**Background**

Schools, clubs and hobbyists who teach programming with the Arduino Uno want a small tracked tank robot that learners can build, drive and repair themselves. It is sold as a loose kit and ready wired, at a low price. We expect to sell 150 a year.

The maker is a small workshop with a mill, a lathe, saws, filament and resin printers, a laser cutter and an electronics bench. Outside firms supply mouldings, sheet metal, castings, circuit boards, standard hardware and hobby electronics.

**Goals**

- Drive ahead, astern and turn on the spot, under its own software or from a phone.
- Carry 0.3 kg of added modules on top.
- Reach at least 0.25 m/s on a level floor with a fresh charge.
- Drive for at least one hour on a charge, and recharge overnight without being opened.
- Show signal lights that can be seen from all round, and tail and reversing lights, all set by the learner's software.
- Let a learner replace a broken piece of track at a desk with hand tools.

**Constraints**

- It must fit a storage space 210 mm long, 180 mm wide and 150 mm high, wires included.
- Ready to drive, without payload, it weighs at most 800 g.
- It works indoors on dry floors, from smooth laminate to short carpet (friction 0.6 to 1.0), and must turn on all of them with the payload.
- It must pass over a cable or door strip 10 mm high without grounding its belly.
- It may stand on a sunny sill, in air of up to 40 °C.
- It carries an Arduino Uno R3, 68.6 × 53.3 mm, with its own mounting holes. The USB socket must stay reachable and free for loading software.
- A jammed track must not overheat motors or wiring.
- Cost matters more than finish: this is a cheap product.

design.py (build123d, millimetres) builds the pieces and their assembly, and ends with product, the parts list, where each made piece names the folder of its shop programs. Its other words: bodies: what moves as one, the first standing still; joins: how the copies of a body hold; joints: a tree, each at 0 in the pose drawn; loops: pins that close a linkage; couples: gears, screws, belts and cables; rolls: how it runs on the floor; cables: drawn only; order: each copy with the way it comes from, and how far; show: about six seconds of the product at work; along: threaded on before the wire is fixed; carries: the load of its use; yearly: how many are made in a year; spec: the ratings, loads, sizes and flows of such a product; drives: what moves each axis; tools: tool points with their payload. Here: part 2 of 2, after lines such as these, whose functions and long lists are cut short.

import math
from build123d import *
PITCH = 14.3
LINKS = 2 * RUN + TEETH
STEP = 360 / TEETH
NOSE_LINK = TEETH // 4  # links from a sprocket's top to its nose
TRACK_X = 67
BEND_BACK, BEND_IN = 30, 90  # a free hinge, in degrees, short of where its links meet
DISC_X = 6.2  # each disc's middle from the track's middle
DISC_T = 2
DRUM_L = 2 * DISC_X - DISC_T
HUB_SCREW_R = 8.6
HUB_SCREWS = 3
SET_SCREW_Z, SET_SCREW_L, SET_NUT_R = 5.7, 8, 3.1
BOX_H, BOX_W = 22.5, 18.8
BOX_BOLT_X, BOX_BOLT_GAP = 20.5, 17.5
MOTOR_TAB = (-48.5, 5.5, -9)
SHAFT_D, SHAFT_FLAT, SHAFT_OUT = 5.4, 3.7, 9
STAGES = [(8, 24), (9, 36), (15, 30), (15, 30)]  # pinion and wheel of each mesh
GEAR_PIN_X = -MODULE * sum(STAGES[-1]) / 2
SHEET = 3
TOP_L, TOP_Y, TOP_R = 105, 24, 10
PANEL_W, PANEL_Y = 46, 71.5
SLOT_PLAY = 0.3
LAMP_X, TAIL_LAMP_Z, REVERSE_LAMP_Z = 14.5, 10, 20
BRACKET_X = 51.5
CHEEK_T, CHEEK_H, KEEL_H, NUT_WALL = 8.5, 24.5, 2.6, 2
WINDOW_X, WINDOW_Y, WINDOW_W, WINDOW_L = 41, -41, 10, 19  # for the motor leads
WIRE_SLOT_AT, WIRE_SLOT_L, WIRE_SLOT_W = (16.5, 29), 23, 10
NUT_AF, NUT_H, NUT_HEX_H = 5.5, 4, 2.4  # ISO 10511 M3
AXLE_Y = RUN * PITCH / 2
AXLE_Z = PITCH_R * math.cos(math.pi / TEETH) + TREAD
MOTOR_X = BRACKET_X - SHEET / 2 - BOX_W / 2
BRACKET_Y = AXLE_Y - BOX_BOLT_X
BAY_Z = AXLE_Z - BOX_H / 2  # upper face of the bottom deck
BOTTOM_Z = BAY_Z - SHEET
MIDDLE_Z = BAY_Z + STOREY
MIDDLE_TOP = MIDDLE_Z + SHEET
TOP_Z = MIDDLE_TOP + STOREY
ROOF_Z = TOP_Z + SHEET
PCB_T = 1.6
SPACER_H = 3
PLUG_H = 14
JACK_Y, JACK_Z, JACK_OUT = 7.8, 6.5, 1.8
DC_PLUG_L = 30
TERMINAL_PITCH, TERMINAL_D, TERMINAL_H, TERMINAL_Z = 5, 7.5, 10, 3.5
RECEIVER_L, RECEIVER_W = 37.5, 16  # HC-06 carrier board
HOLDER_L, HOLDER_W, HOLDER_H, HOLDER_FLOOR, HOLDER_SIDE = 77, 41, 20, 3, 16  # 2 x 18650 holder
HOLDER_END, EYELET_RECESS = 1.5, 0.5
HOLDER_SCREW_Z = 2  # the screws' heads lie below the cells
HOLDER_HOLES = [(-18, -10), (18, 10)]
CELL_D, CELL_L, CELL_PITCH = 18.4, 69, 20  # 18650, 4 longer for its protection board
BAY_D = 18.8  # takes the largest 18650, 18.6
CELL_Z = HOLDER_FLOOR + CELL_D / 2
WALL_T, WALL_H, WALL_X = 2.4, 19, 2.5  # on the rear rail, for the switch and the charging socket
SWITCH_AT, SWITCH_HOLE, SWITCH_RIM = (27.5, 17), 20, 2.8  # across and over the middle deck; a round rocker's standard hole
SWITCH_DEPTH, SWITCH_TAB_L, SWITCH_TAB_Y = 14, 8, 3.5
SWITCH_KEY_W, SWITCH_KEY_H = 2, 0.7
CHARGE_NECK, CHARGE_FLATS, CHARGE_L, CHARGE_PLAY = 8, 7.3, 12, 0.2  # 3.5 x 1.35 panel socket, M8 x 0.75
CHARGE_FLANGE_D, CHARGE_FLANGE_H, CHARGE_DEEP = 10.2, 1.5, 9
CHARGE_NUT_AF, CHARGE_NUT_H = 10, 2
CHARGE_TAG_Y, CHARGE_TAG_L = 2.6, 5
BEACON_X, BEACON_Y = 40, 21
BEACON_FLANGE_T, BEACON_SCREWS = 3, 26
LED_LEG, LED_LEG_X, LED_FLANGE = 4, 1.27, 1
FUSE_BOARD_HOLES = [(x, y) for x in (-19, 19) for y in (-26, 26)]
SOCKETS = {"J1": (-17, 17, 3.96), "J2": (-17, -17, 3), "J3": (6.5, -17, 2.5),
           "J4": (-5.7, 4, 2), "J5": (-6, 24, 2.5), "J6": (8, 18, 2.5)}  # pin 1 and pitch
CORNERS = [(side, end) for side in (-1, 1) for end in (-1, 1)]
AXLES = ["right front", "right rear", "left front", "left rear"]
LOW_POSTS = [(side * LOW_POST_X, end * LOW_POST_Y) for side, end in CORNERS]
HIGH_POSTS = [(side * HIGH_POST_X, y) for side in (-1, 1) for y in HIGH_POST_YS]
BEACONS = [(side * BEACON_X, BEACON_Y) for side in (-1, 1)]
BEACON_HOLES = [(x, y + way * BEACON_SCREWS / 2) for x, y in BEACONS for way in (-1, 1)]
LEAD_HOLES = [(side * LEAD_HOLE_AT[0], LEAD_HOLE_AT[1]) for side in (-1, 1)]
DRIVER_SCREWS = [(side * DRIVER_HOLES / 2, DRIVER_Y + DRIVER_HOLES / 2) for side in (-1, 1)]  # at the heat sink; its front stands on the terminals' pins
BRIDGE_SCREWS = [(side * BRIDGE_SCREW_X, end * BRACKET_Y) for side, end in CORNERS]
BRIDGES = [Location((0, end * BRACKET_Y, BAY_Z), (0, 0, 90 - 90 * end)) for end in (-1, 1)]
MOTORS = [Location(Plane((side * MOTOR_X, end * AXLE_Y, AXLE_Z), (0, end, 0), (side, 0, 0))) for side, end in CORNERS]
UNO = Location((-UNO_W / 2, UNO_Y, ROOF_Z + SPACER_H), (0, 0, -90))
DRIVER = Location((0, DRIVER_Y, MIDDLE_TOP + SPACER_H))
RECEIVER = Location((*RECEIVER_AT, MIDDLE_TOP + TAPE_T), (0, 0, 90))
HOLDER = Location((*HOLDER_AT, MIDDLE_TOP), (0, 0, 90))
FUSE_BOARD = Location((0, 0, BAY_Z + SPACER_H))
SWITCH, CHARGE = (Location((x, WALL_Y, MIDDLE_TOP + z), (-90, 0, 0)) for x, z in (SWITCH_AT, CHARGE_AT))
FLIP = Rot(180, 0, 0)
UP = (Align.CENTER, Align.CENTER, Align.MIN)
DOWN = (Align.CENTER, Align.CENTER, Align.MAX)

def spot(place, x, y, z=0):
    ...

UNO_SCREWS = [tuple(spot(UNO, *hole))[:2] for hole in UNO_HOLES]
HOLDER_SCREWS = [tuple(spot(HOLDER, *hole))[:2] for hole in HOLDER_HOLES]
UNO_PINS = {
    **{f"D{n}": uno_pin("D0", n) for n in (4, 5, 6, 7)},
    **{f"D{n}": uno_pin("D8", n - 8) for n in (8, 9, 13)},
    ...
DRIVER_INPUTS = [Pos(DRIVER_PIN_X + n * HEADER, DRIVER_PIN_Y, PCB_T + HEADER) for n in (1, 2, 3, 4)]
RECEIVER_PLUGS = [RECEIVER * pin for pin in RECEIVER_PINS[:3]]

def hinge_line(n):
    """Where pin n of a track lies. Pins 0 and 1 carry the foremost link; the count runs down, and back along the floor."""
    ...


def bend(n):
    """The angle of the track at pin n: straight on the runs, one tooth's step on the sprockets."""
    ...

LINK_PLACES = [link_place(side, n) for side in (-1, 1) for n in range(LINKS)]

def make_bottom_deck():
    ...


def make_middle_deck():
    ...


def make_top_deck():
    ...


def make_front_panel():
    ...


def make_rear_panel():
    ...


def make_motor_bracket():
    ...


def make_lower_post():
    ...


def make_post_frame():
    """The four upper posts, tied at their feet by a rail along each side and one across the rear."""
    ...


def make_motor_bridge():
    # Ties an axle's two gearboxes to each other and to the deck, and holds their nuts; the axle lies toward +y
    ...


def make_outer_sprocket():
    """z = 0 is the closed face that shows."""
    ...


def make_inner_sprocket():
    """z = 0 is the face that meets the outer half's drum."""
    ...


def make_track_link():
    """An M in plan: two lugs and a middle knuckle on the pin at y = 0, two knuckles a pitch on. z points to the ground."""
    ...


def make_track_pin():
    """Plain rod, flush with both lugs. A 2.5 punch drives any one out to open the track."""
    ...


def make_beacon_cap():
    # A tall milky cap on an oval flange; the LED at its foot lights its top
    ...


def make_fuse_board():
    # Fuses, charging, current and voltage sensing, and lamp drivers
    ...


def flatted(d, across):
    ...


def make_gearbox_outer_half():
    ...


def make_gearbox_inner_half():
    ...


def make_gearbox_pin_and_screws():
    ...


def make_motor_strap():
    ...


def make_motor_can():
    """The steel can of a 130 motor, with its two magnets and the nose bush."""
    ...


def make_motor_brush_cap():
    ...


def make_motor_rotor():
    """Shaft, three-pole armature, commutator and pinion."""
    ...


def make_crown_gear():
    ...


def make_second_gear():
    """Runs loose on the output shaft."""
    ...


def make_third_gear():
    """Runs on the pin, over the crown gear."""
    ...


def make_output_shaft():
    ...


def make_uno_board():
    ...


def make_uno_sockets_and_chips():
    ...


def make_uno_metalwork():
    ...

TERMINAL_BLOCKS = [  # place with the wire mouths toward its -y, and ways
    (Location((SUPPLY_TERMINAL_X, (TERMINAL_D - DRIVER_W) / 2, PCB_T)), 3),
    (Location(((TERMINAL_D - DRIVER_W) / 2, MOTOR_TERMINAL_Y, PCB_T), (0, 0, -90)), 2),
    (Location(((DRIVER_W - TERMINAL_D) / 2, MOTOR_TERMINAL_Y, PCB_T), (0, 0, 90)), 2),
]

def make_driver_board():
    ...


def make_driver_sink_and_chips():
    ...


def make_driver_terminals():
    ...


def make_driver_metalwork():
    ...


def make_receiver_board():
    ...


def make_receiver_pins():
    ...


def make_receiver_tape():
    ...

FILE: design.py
# ======== Cells, switch, lamps and plugs


def make_holder_tray():
    with BuildPart() as tray:
        Box(HOLDER_L, HOLDER_W, HOLDER_SIDE, align=UP)
        with BuildSketch(Plane.YZ.offset(-HOLDER_L / 2)):  # end walls, round over each cell
            with Locations((0, HOLDER_H / 2)), GridLocations(CELL_PITCH + 0.5, 0, 2, 1):
                RectangleRounded(CELL_PITCH, HOLDER_H, 4)
        extrude(amount=HOLDER_L)
        with Locations((0, 0, HOLDER_SIDE)):
            Box(HOLDER_L - 14, HOLDER_W, CELL_D, align=UP, mode=Mode.SUBTRACT)
        with Locations((0, 0, HOLDER_SIDE)), GridLocations(0, CELL_PITCH, 1, 2):
            Box(HOLDER_L - 2 * HOLDER_END, BAY_D, CELL_D, align=UP, mode=Mode.SUBTRACT)
        with Locations((0, 0, HOLDER_FLOOR + BAY_D / 2)), GridLocations(0, CELL_PITCH, 1, 2):  # troughs whose lips snap over the cells
            Cylinder(BAY_D / 2, HOLDER_L - 2 * HOLDER_END, rotation=(0, 90, 0), mode=Mode.SUBTRACT)
        with Locations((0, 0, CELL_Z)), GridLocations(0, CELL_PITCH, 1, 2):
            Cylinder(1.5, HOLDER_L, rotation=(0, 90, 0), mode=Mode.SUBTRACT)
        for end in (-1, 1):
            with BuildSketch(Plane.YZ.offset(end * HOLDER_L / 2)):  # recesses for the eyelets and the strip
                with Locations((0, CELL_Z)):
                    with GridLocations(CELL_PITCH, 0, 2, 1):
                        Circle(3.8)
                    if end < 0:
                        Rectangle(CELL_PITCH, 2.4)
            extrude(amount=-end * EYELET_RECESS, mode=Mode.SUBTRACT)
        with Locations((HOLDER_L / 2, 0, HOLDER_FLOOR)), GridLocations(0, 4, 1, 2):  # ways out for two leads
            Box(2 * HOLDER_END, 2.6, 3, align=UP, mode=Mode.SUBTRACT)
        with Locations(*[(x, y, HOLDER_SCREW_Z) for x, y in HOLDER_HOLES]):
            CounterSinkHole(1.6, 3.36, counter_sink_angle=90)
    return tray.part


CELL_SHIFT = 1  # toward the stud that the cell's plus cap presses on
CELL_PLACES = [Location((way * (CELL_SHIFT - CELL_L / 2), way * CELL_PITCH / 2, CELL_Z), (0, way * 90, 0)) for way in (1, -1)]


def make_holder_contacts():
    """For each cell a stud and a spring, each on an eyelet through the end wall, and the strip that puts the cells in series."""
    outside, wall = HOLDER_L / 2, HOLDER_L / 2 - HOLDER_END
    floor = outside - EYELET_RECESS
    spring_l = wall - CELL_L / 2 + CELL_SHIFT + 0.4
    eyelet = [(wall, 0), (wall, 1), (outside, 1), (outside, 2.6), (floor, 2.6), (floor, 1.5), (wall, 1.5)]
    with BuildPart() as pair:
        with BuildSketch():
            Polygon(*eyelet, (wall, 3), (CELL_L / 2 + CELL_SHIFT, 3), (CELL_L / 2 + CELL_SHIFT, 0), align=None)
            Polygon((0.4 - wall, 0), (0.4 - wall, 4.5), (spring_l - wall, 2.4), (spring_l - wall, 3), (-wall, 5.4), *[(-x, y) for x, y in eyelet[::-1]], align=None)
        revolve(axis=Axis.X)
    with BuildPart() as contacts:
        with Locations((0, 0, CELL_Z)), PolarLocations(CELL_PITCH / 2, 2, 90):
            add(pair.part, rotation=(0, 0, -90))
        with Locations((-floor - 0.15, 0, CELL_Z)):
            Box(0.3, CELL_PITCH - 4, 2)
    return contacts.part


def make_cell():
    with BuildPart() as cell:
        Cylinder(CELL_D / 2, CELL_L - 1.2, align=UP)
        chamfer(cell.edges().filter_by(GeomType.CIRCLE), 0.4)
        Cylinder(3.3, CELL_L, align=UP)
    return cell.part


def make_switch_body():
    r = SWITCH_HOLE / 2 - 0.1
    with BuildPart() as body:
        Cylinder(SWITCH_HOLE / 2 + 1.5, 2, align=UP)
        fillet(body.edges().group_by(Axis.Z)[-1], 1)
        Cylinder(r, SWITCH_DEPTH, align=DOWN)
        with BuildSketch(Plane.XZ.offset(-2.5)):  # sprung wings that catch behind the wall
            Polygon((-r - 0.6, -WALL_T), (1 - r, 1 - SWITCH_DEPTH), (r - 1, 1 - SWITCH_DEPTH), (r + 0.6, -WALL_T), align=None)
        extrude(amount=5)
        Box(SWITCH_KEY_W, r + SWITCH_KEY_H, 2 * WALL_T, align=(Align.CENTER, Align.MIN, Align.MAX))  # key against turning
        Sphere(8.5, mode=Mode.SUBTRACT)
        with Locations((0, 0, -SWITCH_DEPTH)), GridLocations(0, 2 * SWITCH_TAB_Y, 1, 2):
            Box(4.8, 0.8, SWITCH_TAB_L, align=DOWN)
    return body.part


def make_switch_rocker():
    with BuildPart() as rocker:
        Sphere(8.3)
        with BuildSketch(Plane.YZ.offset(-9)):
            Polygon((-9, -4), (9, -4), (9, 5), (0, 1.8), (-9, 1.8), align=None)
        extrude(amount=18, mode=Mode.INTERSECT)
    return rocker.part


def make_charge_socket_body():
    neck = flatted(CHARGE_NECK, CHARGE_FLATS)
    with BuildPart() as body:
        extrude(Rot(0, 0, 90) * neck, amount=-CHARGE_L)
        Cylinder(CHARGE_FLANGE_D / 2, CHARGE_FLANGE_H, align=UP)
        chamfer(body.edges().group_by(Axis.Z)[-1], 0.5)
        with Locations((0, 0, CHARGE_FLANGE_H)):
            Hole(1.95, CHARGE_DEEP)
    return body.part


def make_charge_socket_contacts():
    """The centre pin, and the tags of pin, sleeve and break contact."""
    with BuildPart() as contacts:
        with Locations((0, 0, CHARGE_FLANGE_H - CHARGE_DEEP)):
            Cylinder(0.65, CHARGE_DEEP - 1, align=UP)
        fillet(contacts.edges().group_by(Axis.Z)[-1], 0.4)
        with Locations((0, 0, -CHARGE_L)), GridLocations(0, CHARGE_TAG_Y, 1, 3):
            Box(1.6, 0.3, CHARGE_TAG_L, align=DOWN)
    return contacts.part


def make_charge_socket_nut():
    with BuildPart() as nut:
        with BuildSketch():
            RegularPolygon(CHARGE_NUT_AF / 2, 6, major_radius=False)
            Circle(CHARGE_NECK / 2, mode=Mode.SUBTRACT)
        extrude(amount=-CHARGE_NUT_H)
    return nut.part


def make_led():
    with BuildPart() as led:
        Cylinder(2.9, LED_FLANGE, align=UP)
        Cylinder(2.5, 8.6, align=UP)
        fillet(led.edges().group_by(Axis.Z)[-1], 2.4)
        with GridLocations(2 * LED_LEG_X, 0, 2, 1):
            Box(0.5, 0.5, LED_LEG, align=DOWN)
    return led.part


def make_jumper_plug():
    with BuildPart() as plug:
        Box(2.4, 2.4, PLUG_H, align=UP)
        Box(0.64, 0.64, 6, align=DOWN)
    return plug.part


def make_jumper_socket():
    with BuildPart() as socket:
        Box(2.4, 2.4, PLUG_H, align=UP)
        Box(0.6, 0.6, 6.5, align=UP, mode=Mode.SUBTRACT)
    return socket.part


def make_barrel_plug():
    """5.5 x 2.1 DC plug, with a ribbed strain relief."""
    with BuildPart() as plug:
        Cylinder(2.75, 9.5, align=DOWN)
        Cylinder(4.6, DC_PLUG_L - 11, align=UP)
        with Locations((0, 0, DC_PLUG_L - 11)):
            Cone(3.2, 2.2, 11, align=UP)
            for n in range(3):
                with Locations((0, 0, 1.2 + 3 * n)):
                    Cylinder(4 - 0.4 * n, 1.8, align=UP)
            with PolarLocations(0, 2, angular_range=180):
                Box(6.2, 1.2, 9, align=UP)
    return plug.part


# ======== Standard fasteners


def pan_screw(d, length, head_d, tip_d, tip_l):
    with BuildPart() as screw:
        Cylinder(head_d / 2, 2.4, align=UP)
        fillet(screw.edges().group_by(Axis.Z)[-1], 1.4)
        Cylinder(d / 2, length - tip_l, align=DOWN)
        with Locations((0, 0, tip_l - length)):
            Cone(tip_d / 2, d / 2, tip_l, align=DOWN)
        with Locations((0, 0, 2.4)), PolarLocations(0, 2, angular_range=180):  # cross recess
            Box(3, 0.7, 1.4, align=DOWN, mode=Mode.SUBTRACT)
    return screw.part


def make_tapping_screw():
    return pan_screw(2.9, 13, 5.5, 0.6, 2.3)


def make_motor_screw():
    return pan_screw(3, 30, 5.6, 2.3, 0.35)


def make_board_screw():
    return pan_screw(3, 12, 5.6, 2.3, 0.35)


def make_beacon_screw():
    return pan_screw(3, 12, 5.6, 2.3, 0.35)


def make_holder_screw():
    with BuildPart() as screw:
        Cone(1.5, 3.36, 1.86, align=DOWN)
        Cylinder(1.5, 10, align=DOWN)
        with BuildSketch():
            RegularPolygon(1, 6, major_radius=False)
        extrude(amount=-1.3, mode=Mode.SUBTRACT)
    return screw.part


def make_nut():
    with BuildPart() as nut:
        with BuildSketch():
            RegularPolygon(NUT_AF / 2, 6, major_radius=False)
        extrude(amount=NUT_HEX_H)
        with Locations((0, 0, NUT_HEX_H)):  # collar round the nylon ring
            Cone(2.6, 2.2, NUT_H - NUT_HEX_H, align=UP)
        Hole(1.5)
    return nut.part


def make_set_screw():
    with BuildPart() as screw:
        Cylinder(1.5, SET_SCREW_L, align=DOWN)
        chamfer(screw.edges().group_by(Axis.Z)[0], 0.35)
        with BuildSketch():
            RegularPolygon(0.75, 6, major_radius=False)
        extrude(amount=-2, mode=Mode.SUBTRACT)
    return screw.part


def make_spacer():
    with BuildPart() as spacer:
        Cylinder(3, SPACER_H, align=UP)
        Hole(1.6)
    return spacer.part


# ======== Assembly

OUTER_SPROCKETS = [motor * Pos(0, 0, TRACK_X + DISC_X + DISC_T / 2 - MOTOR_X) * FLIP for motor in MOTORS]
INNER_SPROCKETS = [place * Pos(0, 0, DISC_T + DRUM_L) for place in OUTER_SPROCKETS]
SET_SCREWS = [place * Location((0, 0, SET_SCREW_Z), (0, -90, 0)) for place in INNER_SPROCKETS]
MOTOR_BOLTS = [motor * Pos(-BOX_BOLT_X, way * BOX_BOLT_GAP / 2, 0) for motor in MOTORS for way in (-1, 1)]
BOARD_SCREWS = [(*at, BAY_Z) for at in FUSE_BOARD_HOLES] + [(*at, MIDDLE_TOP) for at in DRIVER_SCREWS] + [(*at, ROOF_Z) for at in UNO_SCREWS]
BOARD_STACK = SHEET + SPACER_H + PCB_T
BOARD_BOLTS = [Pos(x, y, BOTTOM_Z) * FLIP if z == BAY_Z else Pos(x, y, z + SPACER_H + PCB_T) for x, y, z in BOARD_SCREWS]  # only heads under the belly
REAR_LAMPS = {z: [Location((side * LAMP_X, PANEL_Y - SHEET / 2 - LED_FLANGE, BAY_Z + z), (-90, 0, 0)) for side in (-1, 1)] for z in (TAIL_LAMP_Z, REVERSE_LAMP_Z)}
BEACON_LAMPS = [Location((*at, TOP_Z - LED_FLANGE), (0, 0, 90)) for at in BEACONS]
DC_PLUG = UNO * Location((-JACK_OUT, JACK_Y, PCB_T + JACK_Z), (0, -90, 0))

if __name__ == "__main__":
    bracket, post, link, pin, cap = make_motor_bracket(), make_lower_post(), make_track_link(), make_track_pin(), make_beacon_cap()
    outer_sprocket, inner_sprocket = make_outer_sprocket(), make_inner_sprocket()
    outer_half, inner_half, steel, strap = make_gearbox_outer_half(), make_gearbox_inner_half(), make_gearbox_pin_and_screws(), make_motor_strap()
    can, brush_cap, rotor = make_motor_can(), make_motor_brush_cap(), make_motor_rotor()
    crown, second, third, shaft = make_crown_gear(), make_second_gear(), make_third_gear(), make_output_shaft()
    tapping, motor_screw, board_screw, beacon_screw, holder_screw = make_tapping_screw(), make_motor_screw(), make_board_screw(), make_beacon_screw(), make_holder_screw()
    nut, spacer, cell, led, plug, socket = make_nut(), make_spacer(), make_cell(), make_led(), make_jumper_plug(), make_jumper_socket()
    set_screw, bridge = make_set_screw(), make_motor_bridge()
    assembly = Compound(children=[
        Pos(0, 0, BOTTOM_Z) * make_bottom_deck(),  # Bottom deck-1
        Pos(0, 0, MIDDLE_Z) * make_middle_deck(),  # Middle deck-1
        Pos(0, 0, TOP_Z) * make_top_deck(),  # Top deck-1
        Location((0, SHEET / 2 - PANEL_Y, BAY_Z), (90, 0, 0)) * make_front_panel(),  # Front panel-1
        Location((0, SHEET / 2 + PANEL_Y, BAY_Z), (90, 0, 0)) * make_rear_panel(),  # Rear panel-1
        *[Pos(x, y, BAY_Z) * post for x, y in LOW_POSTS],  # Lower post
        Pos(0, 0, MIDDLE_TOP) * make_post_frame(),  # Post frame-1
        *[Location((side * BRACKET_X - SHEET / 2, end * BRACKET_Y, BAY_Z), (90, 90, 0)) * bracket for side, end in CORNERS],  # Motor bracket
        *[place * bridge for place in BRIDGES],  # Motor bridge
        *[motor * outer_half for motor in MOTORS],  # Gearbox outer half
        *[motor * inner_half for motor in MOTORS],  # Gearbox inner half
        *[motor * steel for motor in MOTORS],  # Gearbox pin and screws
        *[motor * strap for motor in MOTORS],  # Motor strap
        *[motor * can for motor in MOTORS],  # Motor can
        *[motor * brush_cap for motor in MOTORS],  # Motor brush cap
        *[motor * rotor for motor in MOTORS],  # Motor rotor
        *[motor * Pos(GEAR_PIN_X, 0, 0) * crown for motor in MOTORS],  # Crown gear
        *[motor * second for motor in MOTORS],  # Second gear
        *[motor * Pos(GEAR_PIN_X, 0, 0) * third for motor in MOTORS],  # Third gear
        *[motor * shaft for motor in MOTORS],  # Output shaft
        *[place * outer_sprocket for place in OUTER_SPROCKETS],  # Outer sprocket
        *[place * inner_sprocket for place in INNER_SPROCKETS],  # Inner sprocket
        *[place * link for place in LINK_PLACES],  # Track link
        *[place * pin for place in LINK_PLACES],  # Track pin
        FUSE_BOARD * make_fuse_board(),  # Fuse board-1
        DRIVER * make_driver_board(),  # Driver board-1
        DRIVER * make_driver_sink_and_chips(),  # Driver sink and chips-1
        DRIVER * make_driver_terminals(),  # Driver terminals-1
        DRIVER * make_driver_metalwork(),  # Driver metalwork-1
        UNO * make_uno_board(),  # Uno board-1
        UNO * make_uno_sockets_and_chips(),  # Uno sockets and chips-1
        UNO * make_uno_metalwork(),  # Uno metalwork-1
        RECEIVER * make_receiver_board(),  # Receiver board-1
        RECEIVER * make_receiver_pins(),  # Receiver pins-1
        RECEIVER * Pos(RECEIVER_L / 2, 0) * make_receiver_tape(),  # Receiver tape-1
        HOLDER * make_holder_tray(),  # Holder tray-1
        HOLDER * make_holder_contacts(),  # Holder contacts-1
        *[HOLDER * place * cell for place in CELL_PLACES],  # Cell
        SWITCH * make_switch_body(),  # Switch body-1
        SWITCH * make_switch_rocker(),  # Switch rocker-1
        CHARGE * make_charge_socket_body(),  # Charge socket body-1
        CHARGE * make_charge_socket_contacts(),  # Charge socket contacts-1
        CHARGE * Pos(0, 0, -WALL_T) * make_charge_socket_nut(),  # Charge socket nut-1
        *[Pos(x, y, ROOF_Z) * cap for x, y in BEACONS],  # Beacon cap
        BEACON_LAMPS[0] * led,  # Blue beacon LED-1
        BEACON_LAMPS[1] * led,  # Red beacon LED-1
        *[place * led for place in REAR_LAMPS[TAIL_LAMP_Z]],  # Tail LED
        *[place * led for place in REAR_LAMPS[REVERSE_LAMP_Z]],  # Reverse LED
        *[UNO * place * plug for place in UNO_PINS.values()],  # Jumper plug
        *[DRIVER * place * socket for place in DRIVER_INPUTS],  # Jumper socket
        *[place * socket for place in RECEIVER_PLUGS],  # Jumper socket
        DC_PLUG * make_barrel_plug(),  # Barrel plug-1
        *[Pos(x, y, BOTTOM_Z) * FLIP * tapping for x, y in LOW_POSTS],  # Tapping screw
        *[Pos(x, y, MIDDLE_TOP) * tapping for x, y in LOW_POSTS],  # Tapping screw
        *[Pos(x, y, MIDDLE_Z) * FLIP * tapping for x, y in HIGH_POSTS],  # Tapping screw
        *[Pos(x, y, ROOF_Z) * tapping for x, y in HIGH_POSTS],  # Tapping screw
        *[place * Rot(0, 0, n * 360 / HUB_SCREWS) * Pos(HUB_SCREW_R, 0, DISC_T) * tapping for place in INNER_SPROCKETS for n in range(HUB_SCREWS)],  # Tapping screw
        *[Pos(x, y, BOTTOM_Z) * FLIP * tapping for x, y in BRIDGE_SCREWS],  # Tapping screw
        *[place * Pos(0, 0, BOX_W / 2 + SHEET) * motor_screw for place in MOTOR_BOLTS],  # Motor screw
        *[Pos(x, y, z) * spacer for x, y, z in BOARD_SCREWS],  # Spacer
        *[place * board_screw for place in BOARD_BOLTS],  # Board screw
        *[Pos(x, y, MIDDLE_TOP + HOLDER_SCREW_Z) * holder_screw for x, y in HOLDER_SCREWS],  # Holder screw
        *[Pos(x, y, ROOF_Z + BEACON_FLANGE_T) * beacon_screw for x, y in BEACON_HOLES],  # Beacon screw
        *[place * Pos(0, 0, -BOX_W / 2 - NUT_WALL) * FLIP * nut for place in MOTOR_BOLTS],  # Nut
        *[place * Pos(0, 0, -BOARD_STACK) * FLIP * nut for place in BOARD_BOLTS],  # Nut
        *[Pos(x, y, MIDDLE_Z) * FLIP * nut for x, y in HOLDER_SCREWS],  # Nut
        *[Pos(x, y, TOP_Z) * FLIP * nut for x, y in BEACON_HOLES],  # Nut
        *[place * Pos(0, 0, SET_NUT_R + SLOT_PLAY + NUT_H) * FLIP * nut for place in SET_SCREWS],  # Nut
        *[place * Pos(0, 0, SHAFT_FLAT / 2 + SET_SCREW_L) * set_screw for place in SET_SCREWS],  # Set screw
    ])

# ======== Product


def copies(name, count, first=1):
    return [f"{name}-{n}" for n in range(first, first + count)]


def put(names, way, travel=30):
    return {"put": [names] if isinstance(names, str) else names, "from": list(way), "travel": travel}


def group(name, *steps):
    return {"group": name, "steps": list(steps)}


def made(folder, material, finish):
    return {"folder": folder, "material": material, "finish": finish}


def part_of(unit, material, finish, grams, **more):
    return {"bought": unit, "material": material, "finish": finish, "grams": grams, **more}


TT = "TT gear motor with 1:48 gearbox, 3-6 V, 200 rpm, 1 A stall, shaft on both sides"
UNO_R3 = "Arduino Uno R3 controller board, 7-12 V"
L298N = "L298N dual H-bridge motor driver module, 5-35 V, 2 x 2 A"
HC06 = "HC-06 Bluetooth serial module on its carrier board, 3.6-6 V, 40 mA"
CELL_HOLDER = "battery holder for 2 x 18650 in series, 7.4 V, with eyelet terminals"
ROCKER = "round rocker switch for a keyed 20 hole in a 2.4 panel, on-off, 6 A"
CHARGE_SOCKET = "DC barrel socket 3.5 x 1.35 with M8 nut, for a 2.4 panel, 12 V 1 A"
ABOVE, BELOW = (0, 0, 1), (0, 0, -1)
MOTOR_PARTS = ["Gearbox outer half", "Gearbox inner half", "Gearbox pin and screws", "Motor strap", "Motor can", "Motor brush cap",
               "Motor rotor", "Crown gear", "Second gear", "Third gear", "Output shaft"]
DRIVER_PARTS = ["Driver board-1", "Driver sink and chips-1", "Driver terminals-1", "Driver metalwork-1"]
UNO_PARTS = ["Uno board-1", "Uno sockets and chips-1", "Uno metalwork-1"]
RECEIVER_SOCKETS = copies("Jumper socket", len(RECEIVER_PLUGS), 1 + len(DRIVER_INPUTS))
LOW_SCREWS, DECK_SCREWS, FRAME_SCREWS, ROOF_SCREWS = (copies("Tapping screw", 4, 1 + 4 * n) for n in range(4))
MOTOR_NUTS, BOARD_NUTS, HOLDER_NUTS, BEACON_NUTS, HUB_NUTS = (copies("Nut", count, first) for count, first in ((8, 1), (9, 9), (2, 18), (4, 20), (4, 24)))
SPROCKET_SCREWS = [copies("Tapping screw", HUB_SCREWS, 17 + HUB_SCREWS * n) for n in range(4)]
TENSION_SCREWS = copies("Tapping screw", 4, 17 + 4 * HUB_SCREWS)

bodies, joints, couples, joins, drives, loops = {"frame": ["Bottom deck-1"]}, [], [], [], [], []

# Each drive: rotor, crown gear, second gear, third gear, output shaft, sprocket.
for n, (axle, motor, (side, end)) in enumerate(zip(AXLES, MOTORS, CORNERS), 1):
    on_shaft, on_pin = list(motor.position), list(spot(motor, GEAR_PIN_X, 0))
    bodies[axle] = [f"Output shaft-{n}", f"Inner sprocket-{n}", f"Outer sprocket-{n}", *SPROCKET_SCREWS[n - 1], HUB_NUTS[n - 1], f"Set screw-{n}"]
    joints.append({"name": axle, "type": "hinge", "on": "frame", "moves": axle, "at": on_shaft, "axis": [1, 0, 0]})
    # Full cells drive 1.5 A through a side's two stalled motors, and the L298N drops 3.1 V: 0.06 N m, 2.2 N a sprocket. Unloaded 200 rpm, 0.57 m/s
    drives.append({"joint": axle, "by": [f"Motor can-{n}", f"Motor rotor-{n}"], "rated": 0.02, "peak": 0.06, "speed": 1200})
    ahead, ahead_copy = axle, f"Output shaft-{n}"
    train = [("Third gear", on_pin, [1, 0, 0]), ("Second gear", on_shaft, [1, 0, 0]), ("Crown gear", on_pin, [1, 0, 0]), ("Motor rotor", on_shaft, [0, side * end, 0])]
    for (piece, at, axis), (pinion_teeth, wheel_teeth) in zip(train, STAGES[::-1]):
        name = f"{axle} {piece.lower()}"
        bodies[name] = [f"{piece}-{n}"]
        joints.append({"name": name, "type": "hinge", "on": "frame", "moves": name, "at": at, "axis": axis})
        couples.append({"follows": name, "drive": ahead, "ratio": -wheel_teeth / pinion_teeth, "between": [f"{piece}-{n}", ahead_copy], "unit": True})
        ahead, ahead_copy = name, f"{piece}-{n}"

# Each track is a closed chain of hinges that the teeth of both its sprockets drive, and it runs round without end.
TRACKS = ["right link", "left link"]
for first, track, side in zip((1, 1 + LINKS), TRACKS, (-1, 1)):
    pin_at = lambda n: list(hinge_line(n) + Vector(side * TRACK_X, 0, 0))
    for n in range(LINKS):
        name = f"{track} {n + 1}"
        bodies[name] = [f"Track link-{first + n}", f"Track pin-{first + n}"]
        joins.append([f"Track pin-{first + n}", f"Track link-{first + n}", "press"])
        on_link = {"on": f"{track} {n}", "at": pin_at(n), "range": [-BEND_BACK - bend(n), BEND_IN - bend(n)]}
        hinge = on_link if n else {"on": "frame", "at": [side * TRACK_X, -AXLE_Y, AXLE_Z], "range": [-NOSE_LINK * STEP, NOSE_LINK * STEP]}
        joints.append({"name": name, "type": "hinge", "moves": name, "axis": [1, 0, 0], "limp": True, **hinge})
    loops.append({"between": [f"{track} {LINKS}", f"{track} 1"], "at": pin_at(0), "axis": [1, 0, 0]})

bodies["rocker"] = ["Switch rocker-1"]
joints.append({"name": "power switch", "type": "hinge", "on": "frame", "moves": "rocker", "at": list(SWITCH.position), "axis": [-1, 0, 0],
               "range": [0, 20], "holds_by": ["Switch body-1", "Switch rocker-1"]})
joins += [
    ["Switch body-1", "Post frame-1", "snap"],
    *[[name, "Holder tray-1", "snap"] for name in copies("Cell", 2)],
    ["Uno metalwork-1", "Uno board-1", "solder"],
    # Plugs are gripped by their sockets' spring contacts and come off by hand
    ["Barrel plug-1", "Uno sockets and chips-1", "press"],
    *[[name, "Uno sockets and chips-1", "press"] for name in copies("Jumper plug", len(UNO_PINS))],
    *[[name, "Driver metalwork-1", "press"] for name in copies("Jumper socket", 4)],
    *[[name, "Receiver pins-1", "press"] for name in RECEIVER_SOCKETS],
    *[[name, "Receiver tape-1", "glue"] for name in ("Middle deck-1", "Receiver board-1")],  # the tape's own acrylic adhesive
    *[[name, "Rear panel-1", "glue"] for name in copies("Tail LED", 2) + copies("Reverse LED", 2)],
    *[[name, "Top deck-1", "glue"] for name in ("Blue beacon LED-1", "Red beacon LED-1")],
]
TO_AND_FRO = [*range(1, NOSE_LINK), *range(NOSE_LINK, -NOSE_LINK, -1), *range(-NOSE_LINK, 1)]


def tracks_at(right, left, seconds):
    move = {"roll": (right + left) / 2 * PITCH}
    for fed, track, axles in ((right, TRACKS[0], AXLES[:2]), (left, TRACKS[1], AXLES[2:])):
        move.update({name: fed * STEP for name in (*axles, f"{track} 1")})
        move.update({f"{track} {n + 1}": bend(n + fed) - bend(n) for n in range(1, LINKS)})
    return {"move": move, "seconds": seconds, "steady": True}


def board_on(first, count, parts, heads=ABOVE, nuts=BELOW):
    return [put(copies("Spacer", count, first), ABOVE), put(parts, ABOVE),
            put(copies("Board screw", count, first), heads), put(BOARD_NUTS[first - 1:first - 1 + count], nuts)]

order = [
    {"put": ["Bottom deck-1"]},
    *[step for n, end in enumerate((-1, 1)) for step in (
        group(f"bridge {n + 1}", {"put": [f"Motor bridge-{n + 1}"]}, put(MOTOR_NUTS[2 * n:2 * n + 2] + MOTOR_NUTS[2 * n + 4:2 * n + 6], (0, -end, 0), 12)),
        put(f"@bridge {n + 1}", ABOVE))],
    put(TENSION_SCREWS, BELOW),  # eased again once the tracks are on, to set 3 to 5 of sag in the top runs
    *[step for n, (side, end) in enumerate(CORNERS, 1) for step in (
        put([f"{piece}-{n}" for piece in MOTOR_PARTS], (side, 0, 0), 40), put(f"Motor bracket-{n}", (side, 0, 0), 15),
        put(copies("Motor screw", 2, 2 * n - 1), (side, 0, 0), 35))],
    *board_on(1, 4, "Fuse board-1", BELOW, ABOVE),
    put(copies("Lower post", 4), ABOVE), put(LOW_SCREWS, BELOW),
    put("Front panel-1", ABOVE),
    group("rear panel", {"put": ["Rear panel-1"]}, put(copies("Tail LED", 2) + copies("Reverse LED", 2), (0, -1, 0), 15)),
    put("@rear panel", ABOVE, 40),
    group("post frame", {"put": ["Post frame-1"]}, put(["Charge socket body-1", "Charge socket contacts-1"], (0, 1, 0)), put("Charge socket nut-1", (0, -1, 0), 20)),
    group("middle deck", {"put": ["Middle deck-1"]}, put("@post frame", ABOVE), put(FRAME_SCREWS, BELOW),
          put(["Holder tray-1", "Holder contacts-1"], ABOVE, 40), put(copies("Holder screw", 2), ABOVE), put(HOLDER_NUTS, BELOW), *board_on(5, 2, DRIVER_PARTS),
          put("Receiver tape-1", ABOVE), put(["Receiver board-1", "Receiver pins-1"], ABOVE)),
    put("@middle deck", ABOVE, 40), put(DECK_SCREWS, ABOVE, 45), put(["Switch body-1", "Switch rocker-1"], (0, 1, 0), 40), put(copies("Cell", 2), ABOVE, 40),
    *[step for n, (axle, (side, end)) in enumerate(zip(AXLES, CORNERS), 1) for step in (
        group(f"{axle} sprocket", {"put": [f"Outer sprocket-{n}"]}, put(f"Inner sprocket-{n}", (-side, 0, 0), 15), put(SPROCKET_SCREWS[n - 1], (-side, 0, 0), 25),
              put(HUB_NUTS[n - 1], (-side, 0, 0), 15)),
        put(f"@{axle} sprocket", (side, 0, 0), 20), put(f"Set screw-{n}", (0, -end, 0), 12))],
    # The links are pinned into a strip on the bench, and the last pin closes it round the sprockets; here each is laid in its place
    *[put(f"Track link-{n}", place.z_axis.direction, 15) for n, place in enumerate(LINK_PLACES, 1)],
    put(copies("Track pin", LINKS), (-1, 0, 0)), put(copies("Track pin", LINKS, 1 + LINKS), (1, 0, 0)),
    group("top deck", {"put": ["Top deck-1"]}, put(["Blue beacon LED-1", "Red beacon LED-1"], BELOW, 15), put(copies("Beacon cap", 2), ABOVE),
          put(copies("Beacon screw", 4), ABOVE), put(BEACON_NUTS, BELOW), *board_on(7, 3, UNO_PARTS)),
    put("@top deck", ABOVE), put(ROOF_SCREWS, ABOVE),
    *[put(name, ABOVE, 25) for name in copies("Jumper plug", len(UNO_PINS)) + copies("Jumper socket", 4)],
    *[put(name, (0, -1, 0), 15) for name in RECEIVER_SOCKETS],
    put("Barrel plug-1", (0, 1, 0)),
]


def lead(colour, d, *points):
    """A loose wire through points on the frame. It leaves and arrives straight."""
    points = [Vector(p) for p in points]
    legs = [b - a for a, b in zip(points, points[1:])]
    ways = [legs[0], legs[0], *(a / a.length ** 2 + b / b.length ** 2 for a, b in zip(legs[1:-2], legs[2:-1])), legs[-1], legs[-1]]
    rounded = lambda v: [round(c, 2) for c in v]
    return {"d": d, "finish": f"{colour} pvc", "through": [["frame", rounded(p), rounded(w.normalized())] for p, w in zip(points, ways)]}


def leaving(at, way, length=3):
    return [at, at + Vector(way) * length]


def socket_pin(name, n):
    x, y, pitch = SOCKETS[name]
    return leaving(spot(FUSE_BOARD, x + (n - 1) * pitch, y, PCB_T), ABOVE, 10)


def jumper(name):
    return leaving(spot(UNO * UNO_PINS[name], 0, 0, PLUG_H), ABOVE, 1)


def terminal(block, n, lift=0):
    place, ways = TERMINAL_BLOCKS[block]
    x = (n - (ways + 1) / 2) * TERMINAL_PITCH
    return [spot(DRIVER * place, x, y - TERMINAL_D / 2, TERMINAL_Z + lift) for y in (1.9, -2)]


def led_leg(place, way):
    return [spot(place, way * LED_LEG_X, 0, -LED_LEG - more) for more in (0, 1)]


POWER, MOTOR_WIRE, SIGNAL = 1.8, 1.4, 1.3  # 0.75, 0.34 and 0.2 mm2
DUCT_Z = (BAY_Z + BOX_H + MIDDLE_Z) / 2 - 0.6  # over the gearmotors
slot_x, slot_y = WIRE_SLOT_AT
through_slot = lambda dx, dy=0: (slot_x + dx, slot_y + dy, MIDDLE_Z + SHEET / 2)
through_window = lambda side, dx, dy: (side * (WINDOW_X + dx), WINDOW_Y + dy, MIDDLE_Z + SHEET / 2)
eyelet = lambda end, way, lift: leaving(spot(HOLDER, end * HOLDER_L / 2, way * CELL_PITCH / 2, CELL_Z + lift), (0, end, 0), 1.5)
switch_tab = lambda way: leaving(spot(SWITCH, 0, way * SWITCH_TAB_Y, -SWITCH_DEPTH - SWITCH_TAB_L), (0, -1, 0), 1)
live_tab = leaving(spot(SWITCH, -2.4, -SWITCH_TAB_Y, 2 - SWITCH_DEPTH - SWITCH_TAB_L), (-1, 0, 0), 1)
pin_tag = leaving(spot(CHARGE, 0, 0, -CHARGE_L - CHARGE_TAG_L), (0, -1, 0), 1)
sleeve_tag = leaving(spot(CHARGE, 0, -CHARGE_TAG_Y - 0.15, 1.5 - CHARGE_L - CHARGE_TAG_L), ABOVE, 0.5)

# Rails
#     J2 feeds the L298N (0.75 mm2): 1 A ahead, 1.8 A turning with the payload, 3 A at stall. F1 holds 1.5 A and trips at 2.8.
#     J3 feeds the Uno's barrel socket (0.12 A) and J5 the rear lamps (30 mA), both behind F2, 0.5 A.
#   8.4 V, up to 1 A, from a lithium charger, with the switch off: rear socket, J6.3, F3, D1, J6.2, the switch's live tab, the cells.
#     The socket's sleeve returns to the cells' minus. J6.1 takes their middle to the balancer.
#   5 V, 0.5 A: the Uno's regulator, for its processor, the beacons and the receiver (40 mA). The L298N module makes its own 5 V.
# Loads
#   right motors, in parallel, 1.5 A at stall: OUT1 and OUT2, set by D4 and D5 (PWM) through IN1 and IN2
#   left motors, likewise: OUT3 and OUT4, set by D6 (PWM) and D7 through IN3 and IN4
#   tail LEDs, in series: Q1, from D8 through J4.1; reverse LEDs, in series: Q2, from D9 through J4.2
#   blue beacon: A1; red beacon: D13; the two share one return; half the cells' voltage: J4.4 to A0
#   commands from a phone: the receiver's TXD to D2, which leaves D0 and D1 to USB; its 3.3 V RXD takes no lead.
#     The controller stops both tracks when the commands cease
#   the motors' current, 1 V an ampere: J4.3 to A2, by which the controller stops a single jammed track that F1 would hold
# J1 to J6 take keyed plugs, no two alike: J1 JST VH 2-way, J2 Molex Micro-Fit 3.0 2-way, J3, J6 and J5 JST XH 2-, 3- and 4-way, J4 JST PH 4-way.
cables = [
    lead("red", POWER, *eyelet(1, 1, 1.8), (-21, 68, 73), (-7, 68, 78), (5, 58, 78.2), (14, 48, 75.5), *live_tab[::-1]),
    lead("red", POWER, *switch_tab(1), (26.5, 34, 63), through_slot(8, -0.5), (19, 19, 47.5), (0, 12, 48), (-13, 14, 45), *socket_pin("J1", 1)[::-1]),
    lead("black", POWER, *eyelet(1, -1, 1.8), (-4, 65, 72), (3, 62, 75.6), (6, 52, 75.4), (6.5, 38, 68), through_slot(-8.3, 0.6), (2, 21, 47), (-9, 18, 44), *socket_pin("J1", 2)[::-1]),
    lead("black", MOTOR_WIRE, *sleeve_tag, (9, 54, 74), (6, 60, 73), (0.5, 62.4, 68.5), (-3.5, 64.5, 65), *eyelet(1, -1, -1.8)[::-1]),
    lead("orange", MOTOR_WIRE, *pin_tag, (10, 38, 63), through_slot(-5.8, 1.8), (12, 23, 44), *socket_pin("J6", 3)[::-1]),
    lead("red", MOTOR_WIRE, *switch_tab(-1), (26, 34, 70), (23, 29, 61), through_slot(5.5, -1.8), (17, 20, 44.5), (11.5, 16.5, 41), *socket_pin("J6", 2)[::-1]),
    lead("yellow", MOTOR_WIRE, *eyelet(-1, -1, -1.8), (-2, -25, 63.5), (7, -18, 61), (8, 10, 60), (9.5, 22, 59.5), through_slot(-6, -2), (9, 21.5, 44), *socket_pin("J6", 1)[::-1]),
    lead("red", POWER, *socket_pin("J2", 1), (-21, -22, 45), (-29, -32, DUCT_Z + 1.5), (-35, -41, DUCT_Z + 1), through_window(-1, -2, -5.5),
         (-35, -59, 66), (-29, -77, 64), (-19, -80, 63), *terminal(0, 1)[::-1]),
    lead("black", POWER, *socket_pin("J2", 2), (-14.5, -26, 43.5), (-21, -37, 46.5), (-27, -41, DUCT_Z + 1.5), (-36, -45, DUCT_Z - 0.6), through_window(-1, 2, -7),
         (-38, -62, 65), (-27, -82, 61), (-14, -83, 61), *terminal(0, 2, -0.9)[::-1]),
]
for colour, way in (("red", 1), ("black", -1)):  # the Uno's supply
    x = way * 0.9
    cables.append(lead(colour, MOTOR_WIRE, *leaving(spot(DC_PLUG, 0, way * 0.75, DC_PLUG_L), (0, 1, 0), 2), (-16 + x, 93, 93), (-8 + x, 88, 82), (x, 70, 81), (6 + x, 50, 80.5),
                       (12 + x, 33, 69), through_slot(-2.5 + x, -1.4), (14 + x, 16, 44.5), (10 - x, -9, 44 + way), *socket_pin("J3", 1 if way > 0 else 2)[::-1]))
for motor, (side, end) in zip(MOTORS, CORNERS):  # a side's motors have plus on the same tab, which is the front one's lower and the rear one's upper
    for upper in (1, -1):
        tab = spot(motor, MOTOR_TAB[0], upper * side * end * MOTOR_TAB[1], MOTOR_TAB[2])
        positive, lane = upper == end, 1.6 * (end + upper / 2)
        y, z = tab.Y, tab.Z
        cables.append(lead("red" if positive else "black", MOTOR_WIRE, *leaving(tab, (-side, 0, 0), 1), (side * (24 + upper), y - 3, z + 3), (side * (26 + upper), y - 12, DUCT_Z - 1),
                           (side * (37 + lane), -28, DUCT_Z), through_window(side, lane, 3),
                           (side * (37 + lane / 2), -46 - 2 * positive, 68 + end - positive), (side * 30, -53 - 4 * positive, 64 + end),
                           *terminal(1 if side < 0 else 2, 1 + (positive == (side < 0)), 0.8 * end)[::-1]))
for n, (colour, name, place) in enumerate(zip(("yellow", "orange", "red", "brown"), ("D4", "D5", "D6", "D7"), DRIVER_INPUTS)):
    top = spot(DRIVER * place, 0, 0, PLUG_H)
    out = 1.5 * n
    cables.append(lead(colour, SIGNAL, *jumper(name), (27, -10 + out, 124 + out), (31, -30 - out, 120 + out), (24 + out, -52 - out, 101), (top.X + 3, top.Y + 1, top.Z + 11),
                       *leaving(top, ABOVE, 2)[::-1]))
cables.append(lead("black", SIGNAL, *jumper("GND2"), (-19, 0, 122), (-12, -34, 114), (-9, -68, 88), (-7.6, -80, 71), *terminal(0, 2, 0.9)[::-1]))
for n, (colour, name, over) in enumerate((("green", "D8", (21, 22, 129)), ("blue", "D9", (18, 24, 125)), ("grey", "A2", (-14, 4, 132)), ("white", "A0", (-15, 12, 126))), 1):
    x = 7 - 1.5 * n
    cables.append(lead(colour, SIGNAL, *jumper(name), over, (2 * x - 7, 58, 115), (x - 4, 81, 97), (x, 81, 83), (5 + x, 66, 81.5), (9 + x, 48, 81.5), (13 + x, 35, 71),
                       through_slot(x - 2, 2), (14 + x, 26, 40), (10 + x, 11, 36.5 + 1.4 * n), (2.5 - x, 7.5 - 0.9 * n, 39.5 + 1.4 * n), *socket_pin("J4", n)[::-1]))
for colour, name, lamp, way in (("purple", "A1", 0, 1), ("red", "D13", 1, 1), ("black", "GND1", 1, -1)):
    start, (x, y), side = jumper(name), LEAD_HOLES[lamp], 2 * lamp - 1
    cables.append(lead(colour, SIGNAL, *start, (side * 31, start[0].Y - 7, 125), (x + way, (start[0].Y + y) / 2 - 11, 111), (x + way, y + way, TOP_Z + SHEET / 2),
                       (side * 38, y + 3 + way, TOP_Z - 7 - way), (side * (44 + way), y + 11, TOP_Z - 10), (side * (46 + way), BEACON_Y - 7 + 2 * way, TOP_Z - 12), (side * 43, BEACON_Y - 3 + 2 * way, TOP_Z - 12),
                       *led_leg(BEACON_LAMPS[lamp], way)[::-1]))
blue, red = (leaving(spot(lamp, -LED_LEG_X, side * 0.25, 1 - LED_LEG), (-side, 0, 0)) for lamp, side in zip(BEACON_LAMPS, (-1, 1)))
cables.append(lead("black", SIGNAL, *blue, (0, BEACON_Y - 6, TOP_Z - 4), *red[::-1]))  # from cathode to cathode
for colour, name, place, *over in zip(("white", "black", "green"), ("5V", "GND3", "D2"), RECEIVER_PLUGS,
                                      ((-16, 4, 122.8), (-16, 0, 122.5), (23, -17, 122)), ((12, -20, 111), (15, -22, 115), (23, -33, 107))):
    end = spot(place, 0, 0, PLUG_H)
    cables.append(lead(colour, SIGNAL, *jumper(name), *over, (end.X - 2, end.Y - 5, ROOF_Z), (end.X, end.Y - 9, end.Z + 9), *leaving(end, (0, -1, 0), 1)[::-1]))
for z, first, second in ((TAIL_LAMP_Z, 1, 2), (REVERSE_LAMP_Z, 4, 3)):
    right, left = REAR_LAMPS[z]
    high = BAY_Z + z
    cables += [
        lead("red", SIGNAL, *socket_pin("J5", first), (2.5 * first - 9, 31, 42 + first), (-10, 46, high + 5), *led_leg(right, -1)[::-1]),
        lead("red", SIGNAL, *led_leg(right, 1), (-7, 57, high - 3), (7, 57, high - 3), *led_leg(left, -1)[::-1]),
        lead("black", SIGNAL, *socket_pin("J5", second), (2.5 * second - 8.5, 31, 41.5), (3 * second - 6, 45, 35.5), (10, 55, high - 6), *led_leg(left, 1)[::-1]),
    ]

product = {
    "name": "4WD tracked Arduino robot",
    "yearly": 150,
    "pieces": {
        "Bottom deck": made("bottom_deck", "acrylic", "black gloss plastic"),
        "Middle deck": made("middle_deck", "acrylic", "black gloss plastic"),
        "Top deck": made("top_deck", "acrylic", "black gloss plastic"),
        "Front panel": made("front_panel", "acrylic", "black gloss plastic"),
        "Rear panel": made("rear_panel", "acrylic", "black gloss plastic"),
        "Motor bracket": made("motor_bracket", "acrylic", "black gloss plastic"),
        "Lower post": made("lower_post", "PETG", "black plastic"),
        "Post frame": made("post_frame", "PETG", "black plastic"),
        "Motor bridge": made("motor_bridge", "PETG", "black plastic"),
        "Outer sprocket": made("outer_sprocket", "PETG", "#303032 plastic"),
        "Inner sprocket": made("inner_sprocket", "PETG", "#303032 plastic"),
        "Track link": made("track_link", "PETG", "#303032 plastic"),
        "Track pin": made("track_pin", "acetal (POM)", "#303032 plastic"),
        "Beacon cap": made("beacon_cap", "PETG", "#eceae4 plastic"),
        "Fuse board": made("fuse_board", "FR4", "green plastic"),
        "Gearbox outer half": part_of(TT, "abs", "#e8c410 plastic", 3),
        "Gearbox inner half": part_of(TT, "abs", "#e8c410 plastic", 3.2),
        "Gearbox pin and screws": part_of(TT, "steel", "zinc steel", 1.2),
        "Motor strap": part_of(TT, "pc", "clear", 0.4, flexible=True),
        "Motor can": part_of(TT, "steel", "zinc steel", 10.5),
        "Motor brush cap": part_of(TT, "nylon", "black plastic", 1),
        "Motor rotor": part_of(TT, "steel", "copper", 6.5),
        "Crown gear": part_of(TT, "acetal", "white plastic", 0.4),
        "Second gear": part_of(TT, "acetal", "white plastic", 0.8),
        "Third gear": part_of(TT, "acetal", "white plastic", 0.6),
        "Output shaft": part_of(TT, "acetal", "white plastic", 1.6),
        "Driver board": part_of(L298N, "FR4", "#c81e28 plastic", 5.5),
        "Driver sink and chips": part_of(L298N, "aluminium", "black paint", 13),
        "Driver terminals": part_of(L298N, "nylon", "#1878d0 plastic", 3.5),
        "Driver metalwork": part_of(L298N, "aluminium", "aluminium", 4),
        "Uno board": part_of(UNO_R3, "FR4", "#14508c plastic", 11),
        "Uno sockets and chips": part_of(UNO_R3, "nylon", "black plastic", 7),
        "Uno metalwork": part_of(UNO_R3, "steel", "nickel", 7),
        "Receiver board": part_of(HC06, "FR4", "#14508c plastic", 3.2),
        "Receiver pins": part_of(HC06, "brass, tin-plated", "nickel", 0.1),
        "Receiver tape": part_of("double-sided foam tape, 25 x 15 x 1", "foam", "black plastic", 0.1),
        "Holder tray": part_of(CELL_HOLDER, "PP", "black plastic", 11),
        "Holder contacts": part_of(CELL_HOLDER, "spring steel, nickel plated", "nickel", 2, flexible=True),
        "Cell": part_of("protected 18650 lithium-ion cell, 3.7 V 2600 mAh, 6 A", "steel", "#3c9c58 plastic", 47),  # charged in place, through the rear socket
        "Switch body": part_of(ROCKER, "pa6", "black plastic", 4.1),
        "Switch rocker": part_of(ROCKER, "pc", "black plastic", 1.6),
        "Charge socket body": part_of(CHARGE_SOCKET, "pa6, glass-filled", "black plastic", 0.79,
                                      threads=[{"male": True, "d": CHARGE_NECK, "pitch": 0.75, "from": [0, 0, -CHARGE_L], "to": [0, 0, 0]}]),
        "Charge socket contacts": part_of(CHARGE_SOCKET, "brass, nickel-plated", "nickel", 0.18),
        "Charge socket nut": part_of(CHARGE_SOCKET, "brass, nickel-plated", "nickel", 0.62,
                                     threads=[{"male": False, "d": CHARGE_NECK, "pitch": 0.75, "from": [0, 0, -CHARGE_NUT_H], "to": [0, 0, 0]}]),
        "Blue beacon LED": part_of("5 mm LED, blue, 20 degree beam, with built-in resistor, 5 V 0.06 W", "epoxy", "blue plastic", 0.3),
        "Red beacon LED": part_of("5 mm LED, red, 20 degree beam, with built-in resistor, 5 V 0.06 W", "epoxy", "red plastic", 0.3),
        "Tail LED": {"bought": "LED 5", "finish": "red plastic"},
        "Reverse LED": {"bought": "LED 5", "finish": "clear"},
        "Jumper plug": part_of("jumper lead end, male, 2.54 pitch", "nylon", "black plastic", 0.15),
        "Jumper socket": part_of("jumper lead end, female, 2.54 pitch", "nylon", "black plastic", 0.15),
        "Barrel plug": part_of("DC barrel plug 5.5 x 2.1", "pvc", "black plastic", 4),
        "Tapping screw": {"bought": "TAPPING 2.9x13", "finish": "zinc steel"},
        "Motor screw": {"bought": "ISO7045 M3x30", "finish": "zinc steel"},
        "Board screw": {"bought": "ISO7045 M3x12", "finish": "zinc steel"},
        "Beacon screw": {"bought": "ISO7045 M3x12", "finish": "zinc steel"},
        "Holder screw": {"bought": "ISO10642 M3x10", "finish": "zinc steel"},
        "Set screw": {"bought": "ISO4026 M3x8", "finish": "blackened steel"},
        "Nut": {"bought": "ISO10511 M3", "finish": "zinc steel"},
        "Spacer": part_of("round spacer M3 x 3, bore 3.2, outside 6, nylon", "pa6", "black plastic", 0.069),
    },
    "bodies": bodies,
    "joins": joins,
    "joints": joints,
    "loops": loops,
    "couples": couples,
    "drives": drives,
    "rolls": {"along": [0, -1, 0], "wheels": []},
    "tools": [{"on": "Top deck-1", "at": [0, TOP_Y, ROOF_Z], "payload_kg": 0.3}],
    "carries": [{"on": ["Top deck-1"], "newtons": 3}],
    "cables": cables,
    "order": order,
    "show": [
        *[tracks_at(n, n, 0.25) for n in TO_AND_FRO],  # ahead and astern
        *[tracks_at(n, -n, 0.25) for n in TO_AND_FRO],
    ],
    "spec": {"grams": 710, "volts": 7.4},
}
